**Hand-over after the customer visit: six-axis industrial robot arm with pedestal**

The customer builds arc-welding equipment and sells it through dealers. They want their own six-axis arm for welding and light handling, delivered on a pedestal. Dealers show it before fitting a torch, so each arm also comes with a polished cup that holds at least 1.3 litres of give-away samples.

**Volume and cost:** 400 a year. Works cost at most €14,000 for arm, pedestal and cup, without the controller.

**What it must do**
- Carry 6 kg, with its centre of gravity up to 100 mm ahead of the tool flange and 50 mm off its axis.
- Put the wrist centre at least 1,500 mm from the waist axis.
- Turn at least 130°/s at the waist, 90°/s at the shoulder, 150°/s at the elbow and 390°/s on each wrist axis.
- Turn at least ±150° at the waist, ±160° in forearm roll and ±120° in wrist bend.
- Repeat within ±0.1 mm at the flange.

**What it must fit**
- Tool flange to ISO 9409-1-40-4-M6.
- Existing cells, which take the arm on four M16 screws on a 300 mm square.
- A controller already chosen, in its own cabinet, with six 200 V servo drives.
- A floor space of 500 × 500 mm for the pedestal's foot, with the arm's mounting face 600 to 750 mm above the floor.
- The dealers' 250 kg workshop crane: the arm alone may weigh 200 kg.

**Conditions**
- Indoors, with grinding dust and weld spatter.
- ISO 10218-1 applies. Waist, shoulder and elbow need mechanical stops that arrest the loaded arm from full speed.
- Dealers add their own wire feeder and hoses, and need threaded fixing points on the arm.

The customer has a medium-sized machine shop with welding, gear cutting, painting and assembly. Foundries, forges, moulders, extruders, sheet-metal and printing firms supply them.

## Design

## Reach and the weight it brings

The shoulder axis stands 240 mm ahead of the waist. The lower arm is 650 mm long. The forearm's axis runs 125 mm above the elbow, with the wrist centre 790 mm ahead. The elbow straightens to within 25° of the lower arm's line. That puts the wrist centre 1,436 mm from the shoulder and 1,676 mm from the waist axis.

Stretched level, links and load weigh about 410 N·m about the shoulder axis (estimate). The flange face is 121 mm from the bend axis, so bend and roll each hold 6 × 9.81 × 0.226 = 13 N·m of payload, plus the wrist's own weight.

## Choices that settle the layout

| Question | Option | Result |
|---|---|---|
| Elbow drive | Motor and reducer at the elbow | 16.7 kg more at 650 mm adds 106 N·m. The shoulder drive holds about 516 against 412 rated: out |
| | **Motor on the shoulder axis, with crank and rear link** | The link returns the forearm's moment, about 155 N·m, to its own drive. The shoulder drive keeps about 255 |
| Turret | Cast iron | Over 60 kg, some 38 more than aluminium. The arm reaches about 218 kg: out |
| | **Aluminium** | Arm about 180 kg |
| Waist | Motor on the axis | It blocks the middle, so the cables must sweep round the base |
| | **Hollow reducer, motor beside it** | A tube of 39 mm bore leads the turret's and the arm's cables up the axis |
| Bend cables | Straight twisting length | 135° at 360° per metre needs 375 mm. The forearm is 176 mm wide over its covers: out |
| | **Flat coil under the right cover** | 455 mm of lead winds from 2 to 2¾ turns |

## The rear link

Crank and casing lever are both 210 mm and the link equals the lower arm, so the forearm follows the crank. At 25° between crank and arm the lever shrinks to 210 × sin 25° = 89 mm, and 1,000 N·m of peak torque puts 11.3 kN in the link.

At the other end of the travel, 155°, a straight link would pass 89 mm from the shoulder axis, inside the arm's 92 mm hub. The link therefore bows 48 mm to the rear. The bow bends it: 11,300 × 48 / 3,250 mm³ = 167 MPa, plus 16 in tension. EN-GJS-500-7 yields at 320 MPa and takes that once; fatigue in its cast skin has to be worked out before release. Each link pin runs in two taper roller bearings.

## Six drives

| Axis | Motor, ratio | Speed, motor rpm | Needs, N·m | Rated / peak, N·m |
|---|---|---|---|---|
| Waist | 1 kW, 3 × 37 | 145°/s, 2,680 | about 690 to reach speed in 0.3 s (estimate) | 400 / 1,000 |
| Shoulder | 1.5 kW, 153 | 105°/s, 2,680 | 255 held | 412 / 1,000 |
| Elbow | 1.5 kW, 105 | 170°/s, 2,975 | 155 held | 400 / 1,000 |
| Roll | 400 W, 1.33 × 50 | 441°/s, 4,900 | 13 + wrist | 39 / 98 |
| Bend | 200 W, 1.33 × 50 | 435°/s, 4,830 | 13 + wrist | 25 / 56 |
| Flange | 100 W, 50 | 522°/s, 4,350 | 2.9 | 10 / 30 |

The large motors may run at 3,000 rpm and the small ones at 5,000. Cycloidal reducers with angular-contact bearings drive the three main axes. Light strain-wave units, with little play, suit the wrist. Shoulder and elbow share one motor and one reducer size, which serves the cost aim.

Lower arm and crank are each held to their reducer by six M12 screws on an 84 mm circle. At 45 kN each they grip 0.15 × 6 × 45,000 × 0.042 = 1,700 N·m. Two spring pins add 3,300.

## Stops that must take a running arm

Leaning back, the arm meets a buffer on a C45 bar in the turret with an estimated 27 kN. The bar is 40 × 30 mm and overhangs 57 mm: 27,000 × 57 / 6,000 = 257 MPa. C45 yields at 305 or more, so it stays elastic.

At the waist an M16 dog meets a steel tongue on the base with an estimated 28 kN. Where its root fillets end it sees 28,000 × 17 / 1,440 = 331 MPa, beyond the yield of S235. It bends on purpose and is then replaced. Bending 9 mm takes 28 × 9 = 252 J, but the arm brings about 260 and the drive still pushes: tongue and dog must be made stronger. Urethane buffers end the elbow's travel and a pin in a track ends the bend's. Leaning forward, the arm meets a urethane block on the turret's sill. What this and the elbow's buffers can take isn't worked out yet.

## Pieces, materials and processes

Four hundred a year doesn't repay die-casting tools for castings of this size. Sand castings need draft, stock on machined faces and cores that can be supported.

| Pieces | Material | Process |
|---|---|---|
| Base | cast iron | sand cast, milled |
| Crank, link | ductile iron | sand cast, bored |
| Turret, lower arm, elbow casing, forearm, wrist, cast covers | aluminium A356 | sand cast, milled |
| Pedestal | mild steel S235 | sawn tube, cut plates, welded |
| Hatches, small covers, battery box, hose bracket | steel DC01 | laser cut, some folded |
| Connector plate, motor bracket, stop block | mild steel S235 | laser cut |
| Waist gears | 16MnCr5 | hobbed, case-hardened |
| Stubs, washers, waist tube, idle sleeve, tool flange | steel C45 | turned |
| Stop bar | steel C45 | sawn, milled |
| Link pins | 42CrMo4 | turned, ground |
| Motor plates, hub, large pulleys, lead tube, display cup | aluminium 6061-T6 | turned; the cup's bottom laser cut |
| Coil guide and spool | PA12 | powder printed |

Motors, reducers, bearings, seals, belts, small pulleys, connectors and buffers are bought.

## Leads that twist

The leads are torsion cable for 360° per metre, clamped on both sides of every joint that they cross. The waist needs 170 / 360 = 472 mm free and has at least 485. Roll needs 500 and has 530. A 35 mm hose carries the wrist's bundle from turret to lower arm in a 750 mm loop. Power and signal sockets differ in size, 44 and 40 mm, and one has pins, the other sleeves, so the plugs can't be swapped.

## Against dust and spatter

Covers and plates bear metal on metal, and the elbow cover leaves a slit of up to 2.3 mm to the casing's head. Silicone sealant closes these joints, all but the battery hood's. Whoever opens one cuts the sealant and lays a new bead.

A hole in each turret hatch waits for a tool's own lines. It is round, 22 mm wide, so that a bought rubber plug shuts it until then. Both cheeks of the turret have closed inner walls: openings beside the crank would save 0.7 kg but let dirt in.

The hose is of silicone-coated aramid cloth. Thin sleeves of silicone-coated glass fibre cover the short motor leads where they lie in the open.

## Assembly and service

1. Screw the waist reducer under the turret, lower both into the base, and bolt from below while the base is on an open stand.
2. Fit the waist motor. Fit each shoulder-axis reducer from outside its ear, then arm or crank from the gap between the ears, then plate and motor from outside.
3. Hang the elbow casing on its two stubs, then add the link.
4. Build roll drive, forearm, wrist and flange drive outwards.
5. Draw in the harness from the motors to the panel, then seal and close the covers, all but the forearm's right one, and plug the hatches.
6. Grease with the outlets open, pin the first five axes at zero, and set the sixth with a gauge. The bend's pin goes in under the forearm's right cover, so seal and close that one last.

Four M12 eyebolts take the crane: DIN 580 allows 240 kg on each at up to 45°, and the arm weighs about 180. The batteries, the bend belt and the wrist's plug are each reached by removing one cover.

## Check against the brief

| Target | Verdict |
|---|---|
| 6 kg payload | Met by holding torque; acceleration to be tested |
| Reach 1,500 mm | Met: 1,676 |
| Speeds 130 / 90 / 150 / 390°/s | Met by ratio: 145 / 105 / 170 / at least 435 |
| Waist ±150°, roll ±160°, bend ±120° | Met: ±170°, ±180°, ±135° |
| Repeat within ±0.1 mm | To be tested. Play in the waist gears alone gives 0.2 / 66 / 37 × 1,797 = 0.15 mm, or ±0.07. Play in reducers and belts has to be added; past ±0.1 the gears must mesh closer |
| Arm at most 200 kg | About 180 estimated; to be weighed |
| Tool flange; four M16 on 300 mm | Met: 50 mm flange with 25 mm recess, four M6 on 40; 18 mm holes on 300 × 300 |
| 200 V drives | Voltage met by all six motors. The customer must still confirm that the three large motors' drives give 9 A, 27 at peak, and that all six read the encoders |
| Foot within 500 mm; face at 600 to 750 mm | Met: 450 and 670 |
| ISO 10218-1, stops from full speed | To be tested, once the waist, forward shoulder and elbow stops are worked out |
| Dust and spatter | Not met yet. Large openings remain in the turret's roof, in the lower arm (hose slot, two core holes and the fork's root) and under the elbow casing, and the battery box has vents and slits at its corners. Before release these need closures, which the model doesn't have. Still to be worked out is how those in roof, arm and casing fit round motor, hose and cables and clear the crank, and how the battery box stays vented but keeps dust out. All this is then to be tested in dust and spatter, also for whether the coated cloth stiffens the hose's loop |
| Fixing points | Met: M8 on the turret, M6 on the lower arm |
| Cup 1.3 litres | Met: 138 mm bore × 106 mm deep = 1.59 |
| €14,000 | Not costed. Sand castings, shared drives and flat sheet covers serve it; suppliers' quotes must settle it |

These weak spots stay open:
- The waist tongue is spent after one full-speed hit. It must be renewed before the arm runs on; the customer is still to be asked if that will do.
- Roll and flange have only the controller's limits. The customer has yet to confirm that it guards them.
- In the shoulder's last 20° forward the tool can reach the pedestal, so the controller must prevent it. If the chosen one can't, the forward stop must come 20° sooner.
- The hose bends tighter than the three diameters I want: slightly when the arm lies back, and to about two diameters when it reaches fully forward. It needs a longer loop or a thinner hose.
- Some edges of the large castings must be broken by hand.

design.py (build123d, millimetres) builds the pieces and their assembly, and ends with product, the parts list, where each made piece names the folder of its shop programs. Its other words: bodies: what moves as one, the first standing still; joins: how the copies of a body hold; joints: a tree, each at 0 in the pose drawn; loops: pins that close a linkage; couples: gears, screws, belts and cables; cables: drawn only; order: each copy with the way it comes from, and how far; show: about six seconds of the product at work; stands: false if it is held, hung or bolted down; mounted: what a wall, door or bench holds; yearly: how many are made in a year; spec: the ratings, loads, sizes and flows of such a product; drives: what moves each axis; tools: tool points with their payload; tolerances: datums, sizes and fits that matter, by piece. Part 1 of 5:

FILE: design.py
"""Six-axis link-driven robot arm on a pedestal, with its display tool.

Every link is drawn with X forward, Y to the robot's left and Z up, about the axis that it turns on.
"""

import math
from bisect import bisect
from dataclasses import dataclass
from functools import cache
from itertools import accumulate

from build123d import *


def circle_of(count, pcd, start=0.0, centre=(0, 0)):
    """Evenly spaced points on a pitch circle."""
    angles = [math.radians(start + 360 * k / count) for k in range(count)]
    return [(centre[0] + pcd / 2 * math.cos(a), centre[1] + pcd / 2 * math.sin(a)) for a in angles]


def corners_of(length, width, centre=(0, 0)):
    """The four corners of a rectangle."""
    return [(centre[0] + i * length / 2, centre[1] + j * width / 2) for i, j in ((1, 1), (-1, 1), (-1, -1), (1, -1))]


@dataclass(frozen=True)
class Motor:
    """Catalogue sizes of a servo motor with brake and absolute encoder."""
    square: float
    flange: float
    body: float
    cap: float
    length: float
    pilot: float
    shaft: float
    reach: float
    pcd: float
    hole: float
    barrel: float = 0


# ---------------------------------------------------------------- axes and pose
PEDESTAL_H = 670
SHOULDER = (240, 650)  # forward of the waist axis, above the base's sole
ARM_L = 650
CRANK_L = 210
ROLL_Z = 125  # roll axis above the elbow
FOREARM_L = 790
LEAN = 40  # lower arm, back from upright
WRIST_DOWN = 90
WAIST_RANGE, ROLL_RANGE, BEND_RANGE, FLANGE_RANGE = 170, 180, 135, 360  # to each side
SHOULDER_RANGE, CRANK_TO_ARM = (-90, 150), (25, 155)  # from upright; between crank and lower arm
CENTRE = [(0, 0)]

# ---------------------------------------------------------------- general
DRAFT = 1.2
STOCK = 3  # on cast faces that are machined
LEAD = 0.5  # lead-in chamfer
SLIP = 0.04  # off a spigot that slides into its bore
LARGE_SLIP = 0.15  # the same on pilots over 150
PILOT_SLIP = 0.03  # the same on the two pilots that centre a motor on its cycloidal reducer: 0.03 off centre at most
CUP_GRIP = 0.03  # a taper bearing's cup in its seat: N7
GRIP = 0.012  # a bearing's interference: k5 on its journal, K7 in its seat
SLIDE = 0.015  # off a journal: g6, so that a taper bearing's cone slides on by hand and can be preloaded, and a floating bearing finds its place
CORD, RING_DEPTH, RING_W = 2.5, 2, 3.5  # every O-ring and its groove: 20% squeeze, 70% fill
RING_LEAD, RING_LEAD_ANGLE, RING_STRETCH = 2, 30, 1.02  # lead-in of a bore that an O-ring enters; the ring's stretch in its groove
RING_FLARE = RING_LEAD * math.tan(math.radians(RING_LEAD_ANGLE))
PITCH = {3: 0.5, 4: 0.7, 5: 0.8, 6: 1.0, 8: 1.25, 10: 1.5, 12: 1.75, 16: 2.0}
TAP_DRILL = {3: 2.5, 4: 3.3, 5: 4.2, 6: 5.0, 8: 6.8, 10: 8.5, 12: 10.2, 16: 14.0}
CLEAR = {3: 3.4, 4: 4.5, 5: 5.5, 6: 6.6, 8: 9.0, 10: 11.0, 12: 13.5, 16: 18.0}
HEAD = {3: 5.5, 4: 7, 5: 8.5, 6: 10, 8: 13, 10: 16, 12: 18, 16: 24}  # ISO 4762
BUTTON = {3: (5.7, 1.65), 4: (7.6, 2.2), 5: (9.5, 2.75), 8: (14, 4.4)}  # ISO 7380

# ---------------------------------------------------------------- zeroing: as the robot is drawn, a ground pin passes each pair of reamed holes
WAIST_ZERO, WAIST_ZERO_D = [(0, 190), (0, -190)], 6  # up through a lug of the base into the turret
EAR_ZERO_R, EAR_ZERO_ANGLE, EAR_ZERO_D = 116, 145, 8  # through the left ear into the lower arm, through the right one into the crank
CRANK_ZERO, ARM_ZERO = (circle_of(1, 2 * EAR_ZERO_R, EAR_ZERO_ANGLE - lean) for lean in (0, LEAN))
ROLL_ZERO_X, BEND_ZERO, WRIST_ZERO_D = 114, (52, -18), 4  # through the casing's top into the hub; through the fork's right cheek into the wrist
FLANGE_ZERO = (0, 39)  # in the nose ring, for the pin of a gauge that sits on the flange's recess and dowel

# ---------------------------------------------------------------- motors
MAIN_MOTOR = Motor(square=120, flange=12, body=130, cap=80, length=184, pilot=95, shaft=19, reach=45, pcd=135, hole=9)
WAIST_MOTOR = Motor(square=120, flange=12, body=120, cap=80, length=148, pilot=95, shaft=19, reach=45, pcd=135, hole=9)  # short: the link swings over it
ROLL_MOTOR = Motor(square=76, flange=8, body=110, cap=64, length=145, pilot=50, shaft=14, reach=25, pcd=90, hole=5.5, barrel=68)
BEND_MOTOR = Motor(square=60, flange=7, body=80, cap=52, length=102, pilot=50, shaft=14, reach=25, pcd=70, hole=4.5)
FLANGE_MOTOR = Motor(square=40, flange=5, body=88, cap=36, length=108, pilot=30, shaft=8, reach=25, pcd=46, hole=4.5)
LARGE_MOTORS = (MAIN_MOTOR, WAIST_MOTOR)
REAR_PLUGS, REAR_PLUG = [(-6, 0), (6, 0)], (10, 12, 10)  # keyed, for power and encoder, on the backs of bend and flange motor
PILOT_H = 3
MAIN_PILOT_H = 8
MOTOR_SEAL = (24, 38, 7)  # in the pilot of each large motor, with its lip to the reducer's grease; it comes with the motor
KEY_W, KEY_TOP, KEY_SEAT = 6, 12, 30  # DIN 6885 key on the 19 shaft; length of the gear's seat

# ---------------------------------------------------------------- pedestal
COLUMN_W, COLUMN_WALL, COLUMN_R = 350, 6, 12  # EN 10219
TOP_W, TOP_PLATE, TOP_T, TOP_HOLE = 450, 50, 49.6, 240  # the hole lightens the plate
FOOT_W, FOOT_T, FOOT_HOLE = 450, 15, 300
COLUMN_H = PEDESTAL_H - TOP_T - FOOT_T
ANCHORS = corners_of(396, 396)
PLATE_EDGE = 1  # chamfer on every cut edge of top and foot

# ---------------------------------------------------------------- base
SOLE_W, SOLE_T, BASE_PARTING = 364, 22, 4
BASE_R, BASE_H, BASE_WALL = 179, 190, 8
BASE_BOLTS = corners_of(300, 300)
BASE_DOWELS, BASE_DOWEL_D = [(160, -110), (-110, 160)], 12
BASE_SLOT = circle_of(2, 3, 135, BASE_DOWELS[1])  # the second dowel stands in a slot that points at the first, so their distance may stray
DECK_UNDER, DECK_TOP = 52, 70
DECK_DRAINS = circle_of(4, 270, 45)
EARTH_AT, TERMINAL = (-50, 0), (0.8, 16, 4.4)  # under the deck; the ring terminal's thickness, length and barrel
TOOTHED_WASHER = (5.3, 10, 0.6)
BOX_W, BOX_END, BOX_TOP = 254, -358, 175
BOX_MOUTH = (216, 136)
BOX_MID = 90
LUG_W, LUG_Y, LUG_LOW, LUG_TOP = 34, 200, 150, 178
PANEL = (248, 168, 3)
PANEL_SCREWS = [*corners_of(232, 152, (0, BOX_MID)), (0, BOX_MID + 76), (0, BOX_MID - 76)]
MAIN_PLUGS = [(80, 60), (-80, 60)]
USER_SOCKETS = [(0, 48), (0, 112)]
AIR_PORTS, GREASE_PORT = [(-92, 136), (-56, 136), (52, 136)], (92, 136)
POWER_SOCKET_D, SIGNAL_SOCKET_D, USER_SOCKET_D, AIR_PORT_D, PLUG_L = 44, 40, 26, 12, 80  # neither main plug enters the other's socket
BATTERY_X, BATTERY_BOX, SHEET_T, BEND_R = -286, (100, 194, 114), 1.5, 1.5
TRAY_LIP, TRAY_UPSTAND = 22, (184, 34)
TRAY_SCREWS = corners_of(70, 130)
HOOD_SCREWS = corners_of(74, 170)
TRAY_CABLE, TRAY_CABLE_D = (0, -66), 16
TRAY_VENT_Z, TRAY_VENT_D = 18, 5  # one in each side
BOARD = (60, 100, 1.6)
BOARD_Y, STANDOFF_H = 6, 10
BOARD_SCREWS, HOLDER_HOLES = corners_of(50, 90), [(-12, 11), (12, 11)]

# ---------------------------------------------------------------- waist stop
# The dog meets a pad on the tongue at 171.6 degrees. From full speed and reach the tongue bends 9 mm at 28 kN, takes the arm's 260 J, and is renewed
DOG, DOG_SEAT = (191, 0), 1
STOP_BLOCK, STOP_X, STOP_TONGUE = (22, 160, 15), -224, (45, 24)  # a bar; its tongue's reach from the bar's middle, and width
STOP_SCREWS, STOP_DOWELS, STOP_DOWEL = [(0, 68), (0, -68)], [(0, 45), (0, -45)], (10, 30)  # the dowels' holes are reamed through block and base once these are screwed together
STOP_PAD, STOP_BEAM = (20, 13, 4), 28  # the beam lies under the box's roof

# ---------------------------------------------------------------- waist drive
WAIST_RATIO = 37
CARRIER_D, CARRIER_BOLTS = 176, circle_of(8, 140, 22.5)
WAIST_CASE_D, WAIST_FLANGE_D, WAIST_FLANGE_Z, WAIST_REDUCER_H = 182, 224, (20, 46), 68
WAIST_CASE_BOLTS = circle_of(8, 206, 22.5)
WAIST_INPUT, GEAR_PILOT = (52, 76, 86), 2  # bore, outside, height; depth of the gear's recess
MODULE, PINION_TEETH, GEAR_TEETH, BACKLASH = 2, 22, 66, 0.1
GEAR_Z, GEAR_W = DECK_TOP + WAIST_INPUT[2] - GEAR_PILOT, 16
GEAR_SCREWS = circle_of(6, 64)
PINION_AXIS = (-MODULE * (PINION_TEETH + GEAR_TEETH) / 2, 0)
PINION_WASHER = (25, 3)  # hardened: it bridges the pinion's bore, and clamps the pinion on the shaft's shoulder
WAIST_MOTOR_Z, WAIST_MOTOR_SCREWS = 200, circle_of(4, WAIST_MOTOR.pcd, 45, PINION_AXIS)
TUBE_D, TUBE_BORE, TUBE_L, TUBE_FLANGE = 45, 39, 154, (72, 4)
TUBE_SCREWS = circle_of(4, 60, 45)
TUBE_SEAL, TUBE_RING_SEAT = (TUBE_D, 58, 7), 51.6
WAIST_RING_Z = 57  # O-ring on the case's upper pilot, inside the bolts
WAIST_NIPPLE, FITTING_L = (25, -45), 16  # grease goes in above the gears, and out under the reducer by a tube to the panel
WAIST_OUTLET_R, OUTLET_CHANNEL = 44, (8, 2)  # a ring channel in the deck meets the carrier's grease way, however that is turned
WAIST_OUTLET = circle_of(1, 2 * WAIST_OUTLET_R, 125)[0]

# ---------------------------------------------------------------- harness
POWER_D, SIGNAL_D, ROLL_LEAD_D, WRIST_LEAD_D, EARTH_D = 8, 6, 5, 4, 3.5
PINCH = 0.5  # a grommet's hole is this much under the lead that it grips
POWER_LEADS, SIGNAL_LEADS = [(-1, 0), (0, 13), (0, -13)], [(-10, 0), (-9, 10), (-9, -10)]  # in the waist tube: to waist, shoulder and elbow motor
BUNDLE_D, BUNDLE_AT = 14, (10.5, 0)  # the wrist's six leads lie round the lower arm's earth lead, in a braided sleeve
ROLL_LEADS, WRIST_LEADS = [(9, 11), (9, -11)], corners_of(7, 8, BUNDLE_AT)  # at the tube's foot
ROLL_IN_BUNDLE, WRIST_IN_BUNDLE = [(0, 4.25), (0, -4.25)], corners_of(7.8, 4)
MOTOR_LEADS_APART, ROLL_LEADS_APART, LEAD_PITCH = 10, 7, 4.2  # in a cheek's grommet, in the lead plate's, and where the wrist's leads lie side by side
HOSE_D, HOSE_BUSH = 35, (16, 31, 24)  # in each end of the hose a split bush grips the bundle: its collar's length, its spigot's diameter and length
CLIP_BAND, CLIP_TAB, CLIP_PITCH = 2.5, 2, 24  # band with its liner; from the clip on a bush's collar to the one that holds the hose on its spigot
HOSE_CLIP, HARNESS_CLIP, ROLL_CLIP, LEAD_CLIP = (HOSE_D, 25.5, 5), (13, 16, 5), (9, 14, 4), (7, 11, 4)  # bore, screw's offset, screw
CLIP_BOSS = 16

# ---------------------------------------------------------------- turret
DRUM_R, DRUM_LOW, DRUM_TOP, TURRET_WALL = 205, 195, 312, 8
HUB_R, HUB_LOW = 128, DECK_TOP + WAIST_FLANGE_Z[1]
DRUM_FLOOR, HAUNCH = 14, 24  # 1250 N m of overturning bends this floor at under 20 MPa; the haunch joins it to the hub
RIB_ANGLES, RIB_T, RIB_FOOT = (0, 35, -35, 60, -60, 135, -135), 10, 100  # from over the hub up to the drum's wall under the cheeks
EAR_R, STEP_X, STEP_Z, LEDGE_Z = 107, 55, 580, 355
EYE_TOP = 754  # one flat over ear and eyebolt seat, by which the turret sits in its fixture while its hub is cut
CHEEK_Y, CHEEK_LEAN = 170, 0.7  # outer faces; forward lean of the rounded front
GAP_FRONT, GAP_REAR, SILL_Z = 93, 106, 360
EYEBOLTS_TOP = [(157, 120), (157, -120)]
EYEBOLTS_REAR = [(-117, 140), (-117, -140)]
SIDE_HOLES, SIDE_BOSS = corners_of(88, 60, (64, 408)), (22, 3)
MOTOR_LEAD_HOLE, MOTOR_LEAD_Y, MOTOR_LEAD_D = (212, 495), 163, 30
HOSE_BRACKET_T, HOSE_FOOT_X, HOSE_FOOT_Y = 3, (187, 205), 15
HOSE_LEG_X, HOSE_LEG_Y, HOSE_LEG_TIP = (125, 160), 75, (14, 10)  # its bend; its inner face; its edges beside and beyond the clips' screws
HOSE_ROOT, HOSE_RISE = (78, 285), 120  # the lower clip's screw; the hose rises from the drum at this angle, to the rear
HOSE_LEG_SCREWS = [circle_of(1, 2 * k * CLIP_PITCH, HOSE_RISE, HOSE_ROOT)[0] for k in (0, 1)]
WAIST_CLIP_AT = (-5, -97)  # on the drum's roof, for the waist motor's leads
SILL_SCREWS = [(196, 27), (196, 63)]
RIDGE_X, RIDGE_TOP, RIDGE_SEAT, RIDGE_TILT = 208, 384, (228, 372), 28  # on the sill; the lower arm meets the buffer on its front square on, 152 degrees forward
SILL_BUFFER, SILL_BUFFER_SOLE, SILL_BUFFER_SCREWS = (50, 24, 25), 5, [(13, 0), (-13, 0)]
HATCH_Y, HATCH, HATCH_Z = 192, (180, 98, 2), 261
HATCH_SCREWS = corners_of(164, 80, (0, HATCH_Z))
DRUM_DRAINS = [(150, 55), (150, -55), (-136, 78), (-136, -78)]
# From full speed and reach, with the drive still pushing, the arm meets the bar's buffer with 27 kN. The bar then bends at 260 MPa, bears on its ledge
# with 62 kN, and pulls at the bolt in its tail with 35 kN, under that bolt's preload of 45. The three screws only hold it back in its rebate.
STOP_BAR, STOP_BAR_Y, STOP_BAR_Z = (40, 150, 30), 87, 563
STOP_SEAT_X, STOP_LEDGE_Z, STOP_BLOCK_LOW = STEP_X - 8 + STOP_BAR[0], STOP_BAR_Z - STOP_BAR[2] / 2, 505  # the cheek is solid under the ledge
STOP_BAR_SCREWS = [(y, STOP_BAR_Z) for y in (104, 118, 132)]
STOP_BOLT_AT, STOP_BOLT_SINK = (STOP_SEAT_X - STOP_BAR[0] / 2, 149), (20, 12.5)
STOP_PAD_Y = 36
BUFFER, FOLD_BUFFER = (40, 25), (28, 16)  # diameter, height

# ---------------------------------------------------------------- shoulder and elbow drives, measured from the reducer's output face
SHOULDER_RATIO, ELBOW_RATIO = 153, 105
ARM_FACE, CRANK_FACE = 72, -72
RV_OUTPUT_D, RV_CASE_D, RV_FLANGE_D, RV_FLANGE_Z, RV_L = 126, 160, 190, (30, 54), 65
RV_BORE, RV_SPIGOT, RV_HEAD_Z = 34, (50, 3), 47
RV_CASE_BOLTS, RV_OUTPUT_BOLTS = circle_of(12, 175), circle_of(6, 84)
RV_DOWELS = [*circle_of(1, 84, 90), *circle_of(1, 84, 265)]  # not opposite, so that the output fits only with its grease way over the outlet
RV_DOWEL = (12, 40)  # six M12 at 45 kN grip 1700 N m, and these two pins bear 3300 more, at 39 of their 52 kN
RV_DOWEL_WALL, RV_DOWEL_SLIT = 2.5, 1  # ISO 8752 spring pins, which give where the holes of the bought reducer and of arm or crank lie 0.1 apart
EAR_INNER, EAR_OUTER = 6, 79.5
EAR_Y = ARM_FACE + EAR_OUTER + STOCK
PLATE_D, PLATE_Z, PLATE_HEAD_Z = 206, (80, 94), 85
RV_RING_Z, FACE_RING = 60, 110  # O-rings on the case's upper pilot and in the output face
INPUT_GEAR_END, NIPPLE = 15, (72, 0)
# Grease goes in beside the motor, through the reducer, and out at a plug in the hub of arm or crank. The three outlets are opened for greasing, and shut after a warm run.
OUTLET_R, OUTLET_ANGLE, OUTLET_Z, GREASE_WAY = 42, 30, 15, 5

# ---------------------------------------------------------------- lower arm: height, back, front, right, left
ARM_ROWS = [(-92, -92, 92, -37, 69), (5, -92, 93, -37, 69), (55, -77, 100, -37, 68), (105, -53, 104, -41, 65), (160, -32, 106, -48, 61), (250, -14, 106, -58, 58),
            (350, -9, 105, -58, 58), (450, -11, 99, -60, 60), (510, -19, 88, -65, 65), (560, -34, 73, -69, 69), (605, -47, 59, -71, 71), (645, -52, 52, -71, 71),
            (702, -52, 52, -71, 71)]
ARM_WALL, ARM_FULLNESS = 8, 6
FORK_Y, FORK_GAP, FORK_ROOT, FORK_RELIEF = 72, 47, 574, 25  # the root falls away to the back by this angle, clear of the casing
ARM_PADS, ARM_PAD, ARM_PAD_Y = [(44, 255), (46, 345)], (72, 22), 61
ARM_SLOT_Y, ARM_SLOT_W, ARM_SLOT_Z = 21, 54, (-35, 96)
ARM_HUB_R, ARM_BOSS = 92, (112, 38)  # the boss lies inside: diameter, depth
ARM_OUTLET_R = 90  # a flat boss on the hub's rim takes the grease plug
ARM_PANEL = (-16, (-42, 42), (270, 366))  # this and the pads below: face, limits across, limits along
ARM_WINDOW, ARM_COVER_T = (48, 72), 2  # the panel is a cover, over a window through which clip and earth screw are reached
ARM_WINDOW_AT, ARM_COVER_X = (0, sum(ARM_PANEL[2]) / 2), ARM_PANEL[0] + ARM_COVER_T
ARM_COVER_SCREWS = corners_of(68, 80, ARM_WINDOW_AT)
ARM_CLIP_X, ARM_CLIP_AT, ARM_EARTH_AT = 86, (16, 340), (16, 296)  # two bosses inside the front wall
FRONT_PAD, BACK_PAD, UPPER_PAD = (116, (-27, 27), (204, 256)), (-44, (-30, 54), (130, 212)), (-24, (-57, 4), (434, 482))
FOLD_AT, FOLD_X = (-15, 193), -42  # the link's lower eye meets this buffer 1.7 degrees past the elbow's range
CLIP_TURN, CLIP_SEAT = 35, 58  # two clips hold bush and hose on the boss; a key reaches them through the slot
CLIP_SCREWS = [(40.5, -CLIP_PITCH / 2), (40.5, CLIP_PITCH / 2)]
ARM_BUFFER, ARM_BUFFER_X = (-36, 458), -20  # the casing's lever meets it 3 degrees past the elbow's range
STUB_D, STUB_T, STUB_PILOT = 84, 8, 40
SHIM_T = 0.5  # under each stub's flange; chosen from 0.1 to 1 to set the bearings' preload
STUB_SCREWS = circle_of(6, 64, 30)
ELBOW_BEARING, ELBOW_BEARING_Y = (25, 47, 15), 22  # 32005
ELBOW_SEAL = (STUB_PILOT, 47, 4)  # in the mouth of the bearing's seat
END_CAP, END_CAP_Y = (40, 7), 14  # steel in a rubber skin, 0.3 over its seat; it stands on a shoulder behind each bearing, so that fresh grease passes through the rollers
RELIEF_R, RELIEF_ANGLE = 39, 41  # old grease leaves between bearing and seal, by a valve in the lug's flank; its 0.3 bar put 38 N on the cap and 14 on the seal

# ---------------------------------------------------------------- crank and link; link rows: height, bow to the rear, depth
CRANK_HUB_R, CRANK_LEFT, CRANK_WEB = 72, -41, (-70, -49)
BOSS_R, BOSS_Y = 33, (-72, -33)
PIN_BEARING = (20, 42, 15)  # 32004, back to back; with the crank at 25 degrees to the arm, peak torque puts 11 kN in the link
PIN_SEAL, PIN_SHOULDER = (35, 42, 4), -38  # seal and cap shut in grease for life; the pin's shoulder bears on the inner cone
PIN_GRIP = 0.03  # ground pin in the link's reamed eye
PIN_WASHER = (26, 4)
PIN_CAP = (64, 17)
PIN_CAP_SCREWS = circle_of(3, 53, 180, (-CRANK_L, 0))
LINK_Y, LINK_W, LINK_EYE_R = -17, 28, 25
LINK_ROWS = [(0, 2, 42), (30, 15, 40), (65, 29, 36), (120, 42, 32), (220, 48, 30), (320, 48, 30), (420, 43, 31), (520, 30, 34), (600, 12, 39), (650, 1, 42)]

# ---------------------------------------------------------------- elbow casing; head rows: x, right, left, half height, fullness left and right
CASING_ROWS = [(4, -74, 136, 67, (8, 4)), (54, -74, 136, 67, (8, 4)), (94, -69, 76, 67.5, (2.8, 2.3)), (112, -67, 67, 67, 2), (153, -66, 66, 66, 2)]
CASING_ROOM = [(16, -62, 126, 57, (6, 3.4)), (48, -62, 124, 57, (6, 3.4)), (80, -52, 72, 52, (2.6, 2.2))]
CASING_FRONT, CASING_BACK = 149, 8
TAIL_Y, TAIL_END, SEAM_Z = (-84, 45), -197, 122
TAIL_OUTLINE = [(16, SEAM_Z + 16), (TAIL_END, SEAM_Z + 16), (TAIL_END, 78), (-130, 18), (-75, 36), (-30, 59), (16, 62)]
CASING_BADGE, CASING_BADGE_TURN = (74, 106, ROLL_Z), 34  # round boss on the slanted face
HEAD_BOSS, HEAD_BOSS_X, HEAD_TOP = 18, 58, ROLL_Z + 67
WRIST_PLUG, WRIST_PLUG_AT, WRIST_PLUG_EAR = (40, 24, 18), (-90, 0), (14, 3)  # on a ledge under the cover; its ear's reach and thickness
WRIST_PLUG_Z, WRIST_PLUG_SCREWS = ROLL_Z - WRIST_PLUG[2] / 2, [(12, 20), (-12, 20)]
LEDGE_CLIP_AT, TRAY_CLIP_AT, TRAY_CLIP_Z = (-46, 16), (-88, -34), 48  # ahead of the plug; on a boss in the tray
LUG_R, LUG_HALF, LUG_GAP, LUG_POCKET = 45, 44, 11, 31
ELBOW_COVER_SCREWS = [(TAIL_END + 7, -21), (-150, TAIL_Y[0] + 7), (-150, TAIL_Y[1] - 7), (-25, TAIL_Y[0] + 7), (-25, TAIL_Y[1] - 7)]
ELBOW_COVER_ROWS = [(-185, 47, 29), (-160, 49, 50), (-120, 50, 68), (-60, 50, 77), (12, 50, 68)]  # x, half width, height
LEAD_PLATE, LEAD_PLATE_AT, LEAD_PLATE_TILT = (84, 44, 2), (-140, 72), -42
LEAD_PLATE_SCREWS = circle_of(2, 68, LEAD_PLATE_TILT, LEAD_PLATE_AT)

# ---------------------------------------------------------------- wrist drives, measured from the reducer's output face
WAVE_RATIO = 50
ROLL_FACE, ROLL_MOTOR_Y, BELT_SLACK = 96, 90, 6  # with its screws out the roll motor moves in by the slack, and the belt slips onto the large pulley
ROLL_BEARING, ROLL_BEARING_X = (90, 115, 13), 124  # 6818: 47 ahead of the reducer's own bearing, the pair takes the forearm's 305 N m as 6.5 kN each
WASHER_M4 = (4.3, 9, 0.8)  # ISO 7089; on M4 screws the roll motor slides 0.75 each way to tension its belt
ROLL_OUTPUT_D, ROLL_NOSE_D, ROLL_FLANGE_D, ROLL_FLANGE_Z, ROLL_PILOT, ROLL_INPUT = 70, 84, 110, (24, 36), (86, 54), (28, 38, 62)
ROLL_CASE_BOLTS, ROLL_OUTPUT_BOLTS, ROLL_INPUT_SCREWS = circle_of(8, 98, 22.5), circle_of(8, 56), circle_of(6, 33.5)
ROLL_CHAMBER, ROLL_WALL = 111, 14  # round the reducer; under its flange
ROLL_HUB_D, ROLL_HUB_SPIGOT, ROLL_HUB_BORE, ROLL_HUB_RECESS, ROLL_SLEEVE = 117, 74, 25, 3, (26, 22, 92)
ROLL_HUB_WEB, ROLL_HUB_ROOM, ROLL_HUB_FLANGE = 10, 66, 13
WAVE_OUTPUT_D, WAVE_NOSE_D, WAVE_FLANGE_D, WAVE_FLANGE_Z, WAVE_PILOT = 50, 68, 88, (22, 31), (66, 35)
WAVE_CASE_BOLTS, WAVE_OUTPUT_BOLTS, WAVE_RECESS, WAVE_HUB_D = circle_of(8, 78, 22.5), circle_of(8, 35, 22.5), 20, 18
BELT_PITCH, BELT_W, BELT_T, SMALL_TEETH, LARGE_TEETH = 5, 9, 1.7, 24, 32  # HTD 5M
BELT_Z, GROOVE_W, GROOVE_DEPTH = 18.5, 3.2, 2.1  # the belt's middle from the motor's flange
SMALL_OD, LARGE_OD = (round(z * BELT_PITCH / math.pi - 1.14, 2) for z in (SMALL_TEETH, LARGE_TEETH))
PULLEY_W, ROLL_PULLEY_L, ROLL_PULLEY_WEB, BEND_SHAFT = 12, 21, 14, 12

# ---------------------------------------------------------------- forearm
NECK_START, NECK_FLANGE, NECK_R, NECK_BORE, NECK_WALL = 152, (64, 166), 45, 34, 6
GUSSET_W, GUSSET_END = 42, 335
NECK_BOLTS = [*circle_of(4, 106, 34), *circle_of(4, 106, 56)]
NECK_DOWEL_AT, NECK_DOWEL = (53, 0), (5, 16)
NECK_SLOT = circle_of(2, 2, 0, NECK_DOWEL_AT)  # the spigot centres the forearm, and the dowel in this slot only turns it
HOUSING_R, HOUSING_BACK, HOUSING_Y, HOUSING_FLOOR = 62, 494, 64, 57
WRIST_GAP, WRIST_GAP_END = 47, 630
COVER_H, COVER_WALL, COVER_SEAT = 24, 4, 14
COVER_SCREW_R = 53
COVER_L = FOREARM_L - HOUSING_BACK
COVER_SCREWS = [*[(k * COVER_L / 3, side * COVER_SCREW_R) for k in range(4) for side in (1, -1)], (COVER_L + COVER_SCREW_R, 0)]
BEND_FACE, BEND_MOTOR_X = 35, FOREARM_L - 230
BRACKET, BRACKET_SCREWS = (116, 72, 5), corners_of(98, 50)
BRACKET_SEAT = HOUSING_FLOOR + 1  # sets both pulleys in line, so that the small one's flanges keep the belt off the reducer's case
PULLEY_RELIEF = (54, 1)  # in the cover's roof, over the small pulley: diameter, depth
IDLE_BEARING, IDLE_Y, IDLE_PILOT, IDLE_BORE, IDLE_FLANGE = (25, 47, 12), -30, 48, 18, (70, 4)  # 6005
IDLE_SCREWS = circle_of(4, 59, 45)
BEND_PIN, BEND_PIN_R, TRACK_W, TRACK_Y = (8, 18), 34, 10, -38  # a pin in the fork runs in a track in the wrist, which ends 2.7 degrees past the range
ROLL_CLIP_AT, LEAD_CLIP_AT = (492, -14), (FOREARM_L - 66, 28)  # inside the left wall; under the right cover

# ---------------------------------------------------------------- clock spring of the flange motor's leads, under the right cover; levels are from the wrist's middle
# The coil's outer end is clipped to the forearm and lies in a guide. Its inner end is on a spool, which a tube from the wrist turns; a grommet in that tube grips it.
WRIST_PASSAGE, WRIST_INNER = 43, 25  # the tube's seat; the face of the boss round it
LEAD_TUBE_D, LEAD_TUBE_BORE, LEAD_TUBE_GRIP = 16, (11, 13), 0.05
LEAD_TUBE_FOOT, LEAD_TUBE_COLLAR, LEAD_TUBE_STEP, LEAD_TUBE_END = 25.5, 28.5, 54, 68
GUIDE_D, GUIDE_WALL, COIL_FLOOR, COIL_H = 89, 2, 71.5, 9
GUIDE_SCREWS, GUIDE_SEAT = circle_of(2, 59, 90), 3
SPOOL_HUB, SPOOL_DRUM, SPOOL_LID = 32, 34, 1.5
SPOOL_NOSE = 1  # rounds the tip of the drum, where the slot runs out of it
SPOOL_SCREW_Z, SPOOL_INSERT = 66, (4, 4)  # its set screw runs in a brass insert
PRINT_PLAY = 0.5
LEAD_BEND = 3 * WRIST_LEAD_D  # of the leads' fixed turns in spool and tube
SPOOL_TURN = (LEAD_BEND + LEAD_PITCH / 2, LEAD_BEND)  # the middle of the turn by which they reach the drum, which lies off centre to meet it
SPOOL_ANGLE = math.degrees(math.atan2(SPOOL_TURN[1], SPOOL_TURN[0]))
COIL_R = ((SPOOL_DRUM + LEAD_PITCH) / 2, GUIDE_D / 2 - GUIDE_WALL - LEAD_PITCH / 2)
SPOOL_OFFSET = math.hypot(*SPOOL_TURN) + LEAD_BEND - COIL_R[0]

# ---------------------------------------------------------------- wrist and tool
WRIST_W, WRIST_R, WRIST_FRONT, WRIST_BACK, WRIST_BULKHEAD = 89, 16, 78, -42, 62
WRIST_BOSS = BEND_FACE - 8  # under the heads of the bend reducer's bolts
WRIST_WEB, WRIST_ROOM = 5, (63, 70)  # the wall under the bend reducer's seat, and the cored room behind it
WRIST_ROOM_AT = (BEND_FACE - WRIST_WEB - WRIST_ROOM[0] / 2, 0)
CAP_L, CAP_WALL, CAP_SEAT = 103, 4, 12
CAP_SCREWS = [(30, 30), (-30, -30)]
FLANGE_FACE = WRIST_FRONT + WAVE_FLANGE_Z[1]
NOSE_L, NOSE_SEAT, NOSE_SEAL = 27, 12, (50, 62, 5)
TOOL_FLANGE_D, TOOL_FLANGE_T, TOOL_RECESS, TOOL_RECESS_DEPTH = 50, 12, 25, 6.5  # ISO 9409-1-40-4-M6; it stands 7 proud of the nose ring
TOOL_BOLTS, TOOL_DOWEL = circle_of(4, 40, 45), (0, 20)
FLANGE_X = FLANGE_FACE + TOOL_FLANGE_T
STEM_D, STEM_FOOT, STEM_PEG = 18, (56, 6), 12
CUP_X, CUP_D, CUP_WALL, CUP_L, CUP_BOTTOM = 305, 150, 6, 110, 4


# ================================================================ shapes that many pieces use
SIDES = {"+X": Vector(1, 0, 0), "-X": Vector(-1, 0, 0), "+Y": Vector(0, 1, 0), "-Y": Vector(0, -1, 0), "+Z": Vector(0, 0, 1), "-Z": Vector(0, 0, -1)}


def spot(side, level, point):
    """The point on a face: level along the side's axis, and the two other coordinates in their order."""
    coordinates = list(point)
    coordinates.insert("XYZ".index(side[1]), level)
    return Vector(*coordinates)


def on(side, level, point=(0, 0)):
    """A place on a face, with its Z pointing out to that side."""
    return Plane(spot(side, level, point), x_dir=(0, 1, 0) if side[1] == "X" else (1, 0, 0), z_dir=SIDES[side]).location


def moved(points, by):
    return [(a + by[0], b + by[1]) for a, b in points]


def turned(profile):
    """A profile of (radius, height) revolved about Z."""
    with BuildPart() as part:
        with BuildSketch(Plane.XZ):
            Polygon(*profile, align=None)
        revolve(axis=Axis.Z)
    return part.part


def sleeve(bore, outside, low, high):
    return turned([(bore / 2, low), (outside / 2, low), (outside / 2, high), (bore / 2, high)])


def rod(side, low, high, d, point=(0, 0)):
    """A cylinder along a side's axis, between two levels."""
    return Solid.make_cylinder(d / 2, abs(high - low), Plane(on("+" + side[-1], min(low, high), point)))


def block(x, y, z, radius=0):
    """A box between limits, with all its edges rounded."""
    solid = Solid.make_box(*(abs(b - a) for a, b in (x, y, z)), Plane((min(x), min(y), min(z))))
    return solid.fillet(radius, solid.edges()) if radius else solid


def outline(points, radius=0):
    """A polygon with rounded corners; a third number gives a corner its own radius."""
    with BuildSketch() as sketch:
        Polygon(*[p[:2] for p in points], align=None)
        for p in points:
            if r := p[2] if len(p) > 2 else radius:
                fillet(sketch.vertices().sort_by_distance((*p[:2], 0))[0], r)
    return sketch.sketch.face()


def oblong(length, width, radius, centre=(0, 0)):
    return outline(corners_of(length, width, centre), radius)


def disc(radius, centre=(0, 0)):
    return Face(Wire.make_circle(radius, Plane((*centre, 0))))


def stadium(a, b, radius):
    with BuildSketch() as sketch:
        SlotCenterPoint(((a[0] + b[0]) / 2, (a[1] + b[1]) / 2), b, 2 * radius)
    return sketch.sketch.face()


def laid_on(face, axis, level):
    """A flat shape moved to a level along an axis; its two coordinates are the other two in their order."""
    plane = {"X": Plane.YZ.offset(level), "Y": Plane.XZ.offset(-level), "Z": Plane.XY.offset(level)}[axis]
    return plane * face


def prism(face, axis, low, high):
    return Solid.extrude(laid_on(face, axis, low), SIDES["+" + axis] * (high - low))


def tapered(face, axis, start, end, edge=0, draft=DRAFT):
    """A flat shape drawn out from start to end with draft, and its far edge rounded."""
    way = SIDES["+" + axis] * (end - start)
    base = laid_on(face, axis, start)
    solid = Solid.extrude_taper(base if base.normal_at().dot(way) > 0 else -base, way, draft)
    far = solid.faces().sort_by(Axis((0, 0, 0), way))[-1]
    return solid.fillet(edge, far.edges()) if edge else solid


def drafted(face, axis, low, high, parting=0, edge=0):
    """A flat shape drawn out to both sides of a parting, with draft."""
    return tapered(face, axis, parting, low, edge).fuse(tapered(face, axis, parting, high, edge))


def section(x, y0, y1, z0, z1, n, mid, slope, side=0):
    """The outline across X at x: y0 to y1 wide at height mid, z0 to z1 high. n: 2 an ellipse, 6 nearly square. Both halves lean in from mid by slope."""
    y, half, edges = (y0 + y1) / 2, (y1 - y0) / 2, []
    for high, power in zip((z1 - mid, z0 - mid), n if isinstance(n, tuple) else (n, n)):
        lean = min(slope * abs(high), 0.6 * half)
        turns = [k * math.pi / 400 for k in range(401)]
        rise = [abs(math.sin(t)) ** (2 / power) if 0 < k < 400 else 0 for k, t in enumerate(turns)]
        fine = [Vector(x, y + (half - lean * r) * math.copysign(abs(math.cos(t)) ** (2 / power), math.cos(t)), mid + high * r) for t, r in zip(turns, rise)]
        run = [0, *accumulate((b - a).length for a, b in zip(fine, fine[1:]))]
        spots = [(bisect(run, s := run[-1] * k / 16) - 1, s) for k in range(1, 16)]
        points = [fine[0], *(fine[i] + (fine[i + 1] - fine[i]) * ((s - run[i]) / (run[i + 1] - run[i])) for i, s in spots), fine[-1]]
        ways = [Vector(0, -lean, way * high).normalized() * (run[-1] / 16) for way in (1, -1)]
        edges.append(Edge.make_spline(points, ways, parameters=list(range(17)), scale=False))
    return Wire([edges[0], Edge.make_line((x, y0, mid), (x, y1, mid))] if side else edges)


def closing(row, depth):
    """Rows that close an end as a barrel about Z, which narrows at its tip for draft."""
    x, y0, y1, z0, z1, n, mid = row
    y, rows = (y0 + y1) / 2, []
    for f in (0.12, 0.2, 0.3, 0.4, 0.5, 0.6, 0.7, 0.8, 0.87, 0.93, 0.97, 0.99, 1):
        fz = 1 - (1 - f) ** 4 * 1.3
        rows.append((x + depth * (1 - math.sqrt(1 - f * f)), y + (y0 - y) * f, y + (y1 - y) * f, mid + (z0 - mid) * fz, mid + (z1 - mid) * fz, n, mid))
    return rows


def even(rows):
    """Rows at even steps, on curves that pass through the given ones and never overshoot them."""
    steps = [math.hypot(b[0] - a[0], max(abs(v - u) for u, v in zip(a[1:5], b[1:5]))) for a, b in zip(rows, rows[1:])]
    rates = [[(v - u) / h for u, v in zip(a, b)] for a, b, h in zip(rows, rows[1:], steps)]
    slopes = [rates[0], *([2 * p * q / (p + q) if p * q > 0 else 0 for p, q in zip(a, b)] for a, b in zip(rates, rates[1:])), rates[-1]]
    out, count = [], min(max(round(sum(steps) / 15), 12), 48)
    for i in range(count):
        s, k = i * sum(steps) / (count - 1), 0
        while k < len(steps) - 1 and s > steps[k]:
            s, k = s - steps[k], k + 1
        t, h = s / steps[k], steps[k]
        out.append([(1 + 2 * t) * (1 - t) ** 2 * a + t * (1 - t) ** 2 * h * p + t * t * (3 - 2 * t) * b + t * t * (t - 1) * h * q
                    for a, b, p, q in zip(rows[k], rows[k + 1], slopes[k], slopes[k + 1])])
    return out


def body(rows, start=0, end=0, side=0, at=Plane.XY):
    """A smooth solid along X through rows (x, y0, y1, z0, z1, n, mid). start, end: the radius of a round end. side: only what lies above mid."""
    if start:
        rows = closing(rows[0], start) + rows[1:]
    if end:
        rows = rows[:-1] + closing(rows[-1], -end)[::-1]
    rows = even(rows)
    near = [(rows[max(k - 1, 0)], rows[min(k + 1, len(rows) - 1)]) for k in range(len(rows))]
    steep = [min(math.hypot(1, max(abs(b[1] - a[1]), abs(b[2] - a[2])) / (b[0] - a[0])), 4) for a, b in near]
    return Solid.make_loft([at * section(*r, math.tan(math.radians(1.8)) * s, side) for r, s in zip(rows, steep)])


UPRIGHT = Plane((0, 0, 0), x_dir=(0, 0, 1), z_dir=(0, 1, 0))  # rows along Z, parted across Y
LEVEL = Plane((0, 0, 0), x_dir=(1, 0, 0), z_dir=(0, 1, 0))  # rows along X, parted across Y


# ================================================================ machined features: each lies on a side of its piece, at a level along that side's axis
@dataclass
class Feature:
    name: str
    side: str
    level: float
    points: list

    def solids(self):
        cutter = turned(self.profile())
        return [on(self.side, self.level, p) * cutter for p in self.points]


@dataclass
class Seat(Feature):
    """A round flat face, cleared to stock above it; island leaves a spigot, hollow is what is open already."""
    d: float
    stock: float = STOCK + 1
    island: float = 0
    hollow: float = 0

    def profile(self):
        return [(self.island / 2, 0), (self.d / 2, 0), (self.d / 2, self.stock), (self.island / 2, self.stock)]


@dataclass
class Bore(Feature):
    """A flat-bottomed bore; a fit has a lead-in, which is longer for an O-ring; hollow is what is open already."""
    d: float
    depth: float
    hollow: float = 0
    fit: bool = True
    ring: bool = False

    def profile(self):
        r, (flare, lead) = self.d / 2, (RING_FLARE, RING_LEAD) if self.ring else (LEAD, LEAD)
        mouth = [(r, -lead), (r + flare, 0), (r + flare, 0.2)] if self.fit else [(r, 0.2)]
        return [(0, -self.depth), (r, -self.depth), *mouth, (0, 0.2)]


@dataclass
class Drilled(Feature):
    """A drilled hole; sink is a counterbore's diameter and depth."""
    d: float
    depth: float
    sink: tuple = ()
    reamed: bool = False
    flat: bool = False

    def profile(self):
        r = self.d / 2
        mouth = [(r, -self.sink[1]), (self.sink[0] / 2, -self.sink[1]), (self.sink[0] / 2, 0.2)] if self.sink else [(r, 0.2)]
        return [(0, -self.depth - 0.36 * r * (not self.flat)), (r, -self.depth), *mouth, (0, 0.2)]


@dataclass
class Tapped(Feature):
    """A metric thread; its drill goes three pitches further."""
    m: int
    depth: float

    @property
    def drilled(self):
        return self.depth + 3 * PITCH[self.m]

    def profile(self):
        r, core = self.m / 2, TAP_DRILL[self.m] / 2
        return [(0, -self.drilled - 0.36 * core), (core, -self.drilled), (core, -self.depth), (r, -self.depth), (r, 0.2), (0, 0.2)]


@dataclass
class Flat(Feature):
    """A milled rectangle between two corners, cleared to stock above it."""
    stock: float = STOCK + 1
    radius: float = 10

    def solids(self):
        (a0, b0), (a1, b1) = self.points
        face = oblong(abs(a1 - a0), abs(b1 - b0), self.radius, ((a0 + a1) / 2, (b0 + b1) / 2))
        return [prism(face, self.side[1], self.level, self.level + self.stock * (1 if self.side[0] == "+" else -1))]


@dataclass
class Slot(Feature):
    """A straight slot with round ends, between two centres."""
    width: float
    depth: float

    def solids(self):
        return [prism(stadium(*self.points, self.width / 2), self.side[1], self.level, self.level - self.depth * (1 if self.side[0] == "+" else -1))]


@dataclass
class Track(Feature):
    """A groove with round ends, on an arc between two angles."""
    radius: float
    angles: tuple
    width: float
    depth: float

    def solids(self):
        start, end = self.angles
        with BuildPart() as cutter:
            with BuildSketch():
                SlotArc(Edge.make_circle(self.radius, start_angle=start, end_angle=end), self.width)
            extrude(amount=self.depth, dir=(0, 0, -1))
        return [on(self.side, self.level, p) * cutter.part for p in self.points]


@dataclass
class Channel(Feature):
    """A flat-bottomed groove all round a circle."""
    radius: float
    width: float
    depth: float

    def profile(self):
        inner, outer = self.radius - self.width / 2, self.radius + self.width / 2
        return [(inner, -self.depth), (outer, -self.depth), (outer, 0.2), (inner, 0.2)]


def machine(features, at=Pos()):
    """Cuts features out of the part that is being built; at is the frame of those that lie aslant."""
    for feature in features:
        add([at * solid for solid in feature.solids()], mode=Mode.SUBTRACT)


# ================================================================ base
BASE_DRAINS = [Drilled("deck drains", "+Z", DECK_TOP - 3, DECK_DRAINS, 8, 18)]
BASE_CUTS = [
    Flat("sole", "-Z", 0, [(-200, -200), (200, 200)]),
    Seat("face under the deck", "-Z", DECK_UNDER, CENTRE, 164, hollow=30),
    Bore("O-ring seat", "-Z", DECK_UNDER, CENTRE, TUBE_RING_SEAT, RING_DEPTH, hollow=30, fit=False),
    Drilled("dowel hole", "-Z", 0, BASE_DOWELS[:1], BASE_DOWEL_D, 15, reamed=True),
    Slot("dowel slot", "-Z", 0, BASE_SLOT, BASE_DOWEL_D + SLIP, 15),
    Tapped("earth screw", "-Z", DECK_UNDER, [EARTH_AT], 5, 9),
    Tapped("tube screws", "-Z", DECK_UNDER, TUBE_SCREWS, 4, 8),
    Tapped("grease outlet", "-Z", DECK_UNDER, [WAIST_OUTLET], 6, 21),
    Seat("deck pad", "+Z", DECK_TOP + 3, CENTRE, 204, hollow=30),
    Bore("carrier seat", "+Z", DECK_TOP + 3, CENTRE, CARRIER_D, 3, hollow=30),
    Bore("tube bore", "+Z", DECK_TOP, CENTRE, TUBE_D, 19, hollow=34),
    Channel("grease channel", "+Z", DECK_TOP, CENTRE, WAIST_OUTLET_R, *OUTLET_CHANNEL),
    Drilled("carrier bolts", "+Z", DECK_TOP, CARRIER_BOLTS, CLEAR[10], 20),
    Seat("rim", "+Z", BASE_H, CENTRE, 364, hollow=324),
    Flat("top of the box", "+Z", BOX_TOP, [(BOX_END - 12, -138), (-177, 138)]),
    Tapped("tray screws", "+Z", BOX_TOP, moved(TRAY_SCREWS, (BATTERY_X, 0)), 5, 11),
    Tapped("stop screws", "+Z", BOX_TOP, moved(STOP_SCREWS, (STOP_X, 0)), 10, 18),
    Drilled("stop dowels", "+Z", BOX_TOP, moved(STOP_DOWELS, (STOP_X, 0)), STOP_DOWEL[0], 18, reamed=True),
    Drilled("battery lead", "+Z", BOX_TOP, moved([TRAY_CABLE], (BATTERY_X, 0)), TRAY_CABLE_D, 11),
    Drilled("zeroing holes", "+Z", LUG_TOP, WAIST_ZERO, WAIST_ZERO_D, LUG_TOP - LUG_LOW + 2, reamed=True),
]
BASE_JIG = [
    Drilled("bolt holes", "+Z", SOLE_T, BASE_BOLTS, CLEAR[16], 24),
    Tapped("panel screws", "-X", BOX_END, PANEL_SCREWS, 5, 9),
]


@cache
def base_lugs():
    """The two zeroing lugs, each on a rib."""
    with BuildPart() as lug:
        add(prism(oblong(LUG_W, 40, 10, (0, LUG_Y - 20)), "Z", LUG_LOW, LUG_TOP))
        add(prism(outline([(171, 80), (176, 80), (LUG_Y - 15, LUG_LOW + 2), (171, LUG_LOW + 2)]), "X", -6, 6))
        add(rod("Z", 60, BASE_H, 2 * (BASE_R - BASE_WALL)), mode=Mode.SUBTRACT)
        mirror(about=Plane.XZ)
    return lug.part


@cache
def base_skin():
    with BuildPart() as skin:
        add(tapered(oblong(SOLE_W, SOLE_W, 24), "Z", BASE_PARTING, SOLE_T, edge=3))
        add(tapered(disc(BASE_R), "Z", BASE_PARTING, BASE_H + STOCK))
        add(tapered(oblong(266, BOX_W, 8, (BOX_END + 127, 0)), "Z", BASE_PARTING, BOX_TOP + STOCK, edge=7))
        add(tapered(oblong(SOLE_W, SOLE_W, 24), "Z", BASE_PARTING, -STOCK))
        add(tapered(disc(BASE_R - BASE_WALL - 4), "Z", BASE_H + STOCK + 1, DECK_TOP - 3, edge=8, draft=2), mode=Mode.SUBTRACT)
        add(tapered(disc(98), "Z", DECK_TOP - 4, DECK_TOP + 3 + STOCK, draft=10))
        add(base_lugs())
    return skin.part

@cache
def base_room():
    """Under the deck and through the connector box."""
    with BuildPart() as room:
        add(block((BOX_END + 13, -120), (-116, 116), (BASE_PARTING + BASE_WALL, BOX_TOP - BASE_WALL), 8))
        add(rod("Z", DECK_UNDER + 3, BASE_H, 2 * BASE_R - 4), mode=Mode.SUBTRACT)
        add(prism(oblong(STOP_BEAM, 2 * STOP_BEAM, 6, (STOP_X, BOX_TOP)), "Y", -BOX_W / 2, BOX_W / 2), mode=Mode.SUBTRACT)
        add(tapered(disc(BASE_R - 13), "Z", -10, DECK_UNDER + 3, edge=8))
        add(rod("Z", DECK_UNDER - STOCK, BASE_H, 156), mode=Mode.SUBTRACT)
        add(rod("Z", 20, DECK_TOP + 12, 36))
        add(prism(oblong(*BOX_MOUTH, 12, (0, BOX_MID)), "X", BOX_END - 5, BOX_END + 25))
        add(block((BOX_END - 12, BOX_END), (-130, 130), (0, BOX_TOP + 6)))
    return room.part


def make_base():
    with BuildPart() as base:
        add(base_skin())
        add(base_room(), mode=Mode.SUBTRACT)
        machine(BASE_DRAINS + BASE_CUTS + BASE_JIG)
    return base.part


# ================================================================ turret
def ear_cuts(side, face):
    """One ear's seat for reducer and motor plate; face is where the reducer's output lies."""
    way = 1 if side == "+Y" else -1
    at = lambda z: face + way * z
    return [
        Seat("ear face", side, at(EAR_OUTER), [SHOULDER], PLATE_D + 4, stock=22, hollow=RV_FLANGE_D - 10),
        Bore("flange bore", side, at(EAR_OUTER), [SHOULDER], RV_FLANGE_D + 0.4, EAR_OUTER - RV_FLANGE_Z[0], hollow=RV_FLANGE_D - 8),
        Bore("reducer pilot", side, at(RV_FLANGE_Z[0]), [SHOULDER], RV_CASE_D, RV_FLANGE_Z[0] - EAR_INNER + 1, hollow=RV_CASE_D - 8),
        Tapped("reducer bolts", side, at(RV_FLANGE_Z[0]), moved(RV_CASE_BOLTS, SHOULDER), 8, 17),
        Flat("hatch face", side, way * HATCH_Y, [(-108, HATCH_Z - 51), (108, HATCH_Z + 66)]),
        Tapped("hatch screws", side, way * HATCH_Y, HATCH_SCREWS, 5, 9),
        Tapped("equipment holes", side, way * (CHEEK_Y + SIDE_BOSS[1]), SIDE_HOLES, 8, 15),
        Seat("grommet seat", side, way * MOTOR_LEAD_Y, [MOTOR_LEAD_HOLE], MOTOR_LEAD_D + 8, stock=8),
        Bore("motor leads", side, way * MOTOR_LEAD_Y, [MOTOR_LEAD_HOLE], MOTOR_LEAD_D, 11, fit=False),
        Drilled("zeroing hole", side, way * EAR_Y, moved(CRANK_ZERO, SHOULDER), EAR_ZERO_D, EAR_Y - GAP_FRONT + 2, reamed=True),
    ]


TURRET_CUTS = [
    Seat("hub face", "-Z", HUB_LOW, CENTRE, 2 * HUB_R + 6, stock=6, hollow=WAIST_CASE_D - 10),
    Bore("reducer pilot", "-Z", HUB_LOW, CENTRE, WAIST_CASE_D, 28, hollow=WAIST_CASE_D - 8, ring=True),
    Tapped("reducer bolts", "-Z", HUB_LOW, WAIST_CASE_BOLTS, 8, 17),
    Seat("dog seat", "-Z", DRUM_LOW + DOG_SEAT, [DOG], 32, stock=2),
    Tapped("stop dog", "-Z", DRUM_LOW + DOG_SEAT, [DOG], 16, 34),
    Drilled("zeroing holes", "-Z", DRUM_LOW, WAIST_ZERO, WAIST_ZERO_D, 9, reamed=True),
    Flat("motor seat", "+Z", WAIST_MOTOR_Z, [(PINION_AXIS[0] - 64, -64), (40, 64)]),
    Bore("motor pilot", "+Z", WAIST_MOTOR_Z, [PINION_AXIS], WAIST_MOTOR.pilot, 17, hollow=WAIST_MOTOR.pilot - 8, ring=True),
    Bore("tube passage", "+Z", WAIST_MOTOR_Z, CENTRE, TUBE_D + 4, 17, hollow=40, fit=False),
    Bore("seal seat", "+Z", WAIST_MOTOR_Z, CENTRE, TUBE_SEAL[1], TUBE_SEAL[2] + 1, hollow=TUBE_D + 4),
    *[Flat("top of the ear", "+Z", EYE_TOP, [(122, way * 66), (290, way * 164)], stock=5) for way in (1, -1)],
    Tapped("top eyebolts", "+Z", EYE_TOP, EYEBOLTS_TOP, 12, 23),
    Seat("rear eyebolt seats", "+Z", LEDGE_Z, EYEBOLTS_REAR, 32, stock=14),
    Tapped("rear eyebolts", "+Z", LEDGE_Z, EYEBOLTS_REAR, 12, 23),
    *ear_cuts("+Y", ARM_FACE),
    *ear_cuts("-Y", CRANK_FACE),
    Flat("stop bar rebate", "-X", STOP_SEAT_X, [(70, STOP_LEDGE_Z), (184, STEP_Z + 15)], stock=STOP_BAR[0] + 2),
    Tapped("stop bar screws", "-X", STOP_SEAT_X, STOP_BAR_SCREWS, 6, 18),
]
TURRET_JIG = [
    Tapped("motor screws", "+Z", WAIST_MOTOR_Z, WAIST_MOTOR_SCREWS, 8, 15),
    Tapped("grease nipple", "+Z", WAIST_MOTOR_Z, [WAIST_NIPPLE], 6, 19),
    Drilled("drains", "-Z", DRUM_LOW, DRUM_DRAINS, 8, DRUM_FLOOR + 2),
    Tapped("hose bracket screws", "+Z", SILL_Z, SILL_SCREWS, 5, 11),
    Tapped("harness clip", "+Z", DRUM_TOP + 1, [WAIST_CLIP_AT], HARNESS_CLIP[2], TURRET_WALL + 2),
    Tapped("stop bar bolt", "+Z", STOP_LEDGE_Z, [STOP_BOLT_AT], 12, 31),
]
RIDGE_FRONT = Pos(RIDGE_SEAT[0], 0, RIDGE_SEAT[1]) * Rot(0, -RIDGE_TILT, 0)
RIDGE_HOLES = [Tapped("buffer screws", "+X", 0, SILL_BUFFER_SCREWS, 6, 13)]


def cheek_outline():
    """Both cheeks seen from the side: the leaning front, the round ear, the eyebolt's shoulder, the step and the sloping back."""
    x, z = SHOULDER
    r, foot = EAR_R + 3, (DRUM_R + 4, DRUM_TOP)
    reach = math.dist(foot, SHOULDER)
    lean = math.atan2(z - foot[1], x - foot[0]) - math.asin(r / reach)
    front = lambda height: (foot[0] + (height - foot[1]) / math.tan(lean), height)
    return outline([(*front(280), 0), (*front(z + r), r), (214, z + r, 60), (176, EYE_TOP + 5, 60), (132, EYE_TOP + 5, 15), (126, 600, 16), (108, STEP_Z + 3, 16),
                    (STEP_X - 8, STEP_Z + 3, 15), (STEP_X - 8, 520, 20), (-100, LEDGE_Z + 6, 8), (-146, LEDGE_Z + 6, 15), (-146, 280, 0)])


def cheek_limits(inset=0):
    """What bounds the cheeks across: the rounded, leaning front, the flat sides, and the facets that draw them in to the ears."""
    r, y, ear = DRUM_R - inset, CHEEK_Y - inset, EAR_Y - inset
    low = 260
    front = Solid.extrude(laid_on(stadium((-900, 0), (CHEEK_LEAN * (low - DRUM_TOP), 0), r), "Z", low), Vector(CHEEK_LEAN * 560, 0, 560))
    rear = prism(stadium((0, 0), (600, 0), r - 1), "Z", low, 820)
    steps = [(185, 532, -y), (300, 570, -ear), (300, 570, ear), (185, 532, y)]
    sides = Solid.make_loft([laid_on(outline([(-300, 200), (x, 200), (x, z), (-300, z)]), "Y", level).outer_wire() for x, z, level in steps], ruled=True)
    return front, rear, sides.fuse(block((-300, 400), (-ear, ear), (200, 820)))


def turret_gap(inset=0):
    """The room between the cheeks, in which arm, crank and hose swing."""
    half = [(420, GAP_FRONT + inset, 0), (STEP_X - 16 + inset, GAP_FRONT + inset, 12), (STEP_X - 40 + inset, GAP_REAR + inset, 12), (-230, GAP_REAR + inset, 0)]
    plan = outline(half + [(x, -y, r) for x, y, r in half[::-1]])
    slope = lambda z: (RIDGE_SEAT[0] - (z - RIDGE_SEAT[1]) * math.tan(math.radians(RIDGE_TILT)), z)
    ridge = [(RIDGE_X, SILL_Z, 2), (RIDGE_X + 1, RIDGE_TOP, 3), slope(RIDGE_TOP), slope(SILL_Z - TURRET_WALL)]
    floor = outline([(-240, DRUM_TOP + 1 - inset), (168 + inset, DRUM_TOP + 1 - inset, 4), (184 + inset, SILL_Z - inset, 4), *([] if inset else ridge),
                     (430, SILL_Z - TURRET_WALL), (430, 800), (-240, 800)])
    return prism(plan, "Z", 290, 790) & prism(floor, "Y", -130, 130)


def ear_bosses():
    """The rings that carry the two reducers."""
    return [rod("Y", face + way * EAR_INNER, face + way * (EAR_OUTER - 8), 2 * EAR_R - 4, SHOULDER) for face, way in ((ARM_FACE, 1), (CRANK_FACE, -1))]


@cache
def turret_skin():
    with BuildPart() as cheeks:
        add(drafted(cheek_outline(), "Y", -CHEEK_Y - 0.5, CHEEK_Y + 0.5, edge=10))
        for limit in cheek_limits():
            add(limit, mode=Mode.INTERSECT)
        rim = [e for e in cheeks.edges() if abs(abs((e @ 0.5).Y) - EAR_Y) < 0.01 and (e @ 0.5).Z > STEP_Z - 9.5]
        fillet(rim, 3)
    with BuildPart() as skin:
        add(rod("Z", DRUM_LOW, DRUM_TOP + 10, 2 * DRUM_R))
        add(drafted(oblong(440, 200, 0, (0, DRUM_TOP - 95)), "Y", -220, 220), mode=Mode.INTERSECT)
        add([tapered(oblong(220, 121, 10, (0, HATCH_Z + 8.5)), "Y", way * 210, way * (HATCH_Y + STOCK), draft=2) for way in (1, -1)], mode=Mode.SUBTRACT)
        add(drafted(oblong(HATCH[0] + 12, HATCH[1] + 10, 10, (0, HATCH_Z)), "Y", -HATCH_Y - STOCK, HATCH_Y + STOCK))
        add(cheeks.part)
        add(tapered(oblong(80, 80, 4, (STOP_SEAT_X - 42, STOP_LEDGE_Z + 42)), "Y", CHEEK_Y + 5, GAP_FRONT - 10), mode=Mode.SUBTRACT)
        add([tapered(disc(SIDE_BOSS[0] / 2, p), "Y", way * (CHEEK_Y - 2), way * (CHEEK_Y + SIDE_BOSS[1]), edge=1, draft=10) for p in SIDE_HOLES for way in (1, -1)])
        add(turned([(0, HUB_LOW - 5), (HUB_R, HUB_LOW - 5), (HUB_R, DRUM_LOW - HAUNCH), (HUB_R + HAUNCH + 1, DRUM_LOW + 1), (0, DRUM_LOW + 1)]))
        add(rod("Z", 162, DRUM_LOW + 1, WAIST_MOTOR.pilot + 20, PINION_AXIS))
        add([rod("Z", 170, DRUM_LOW + 1, 26, p) for p in WAIST_MOTOR_SCREWS if p[0] < PINION_AXIS[0]])
    return skin.part
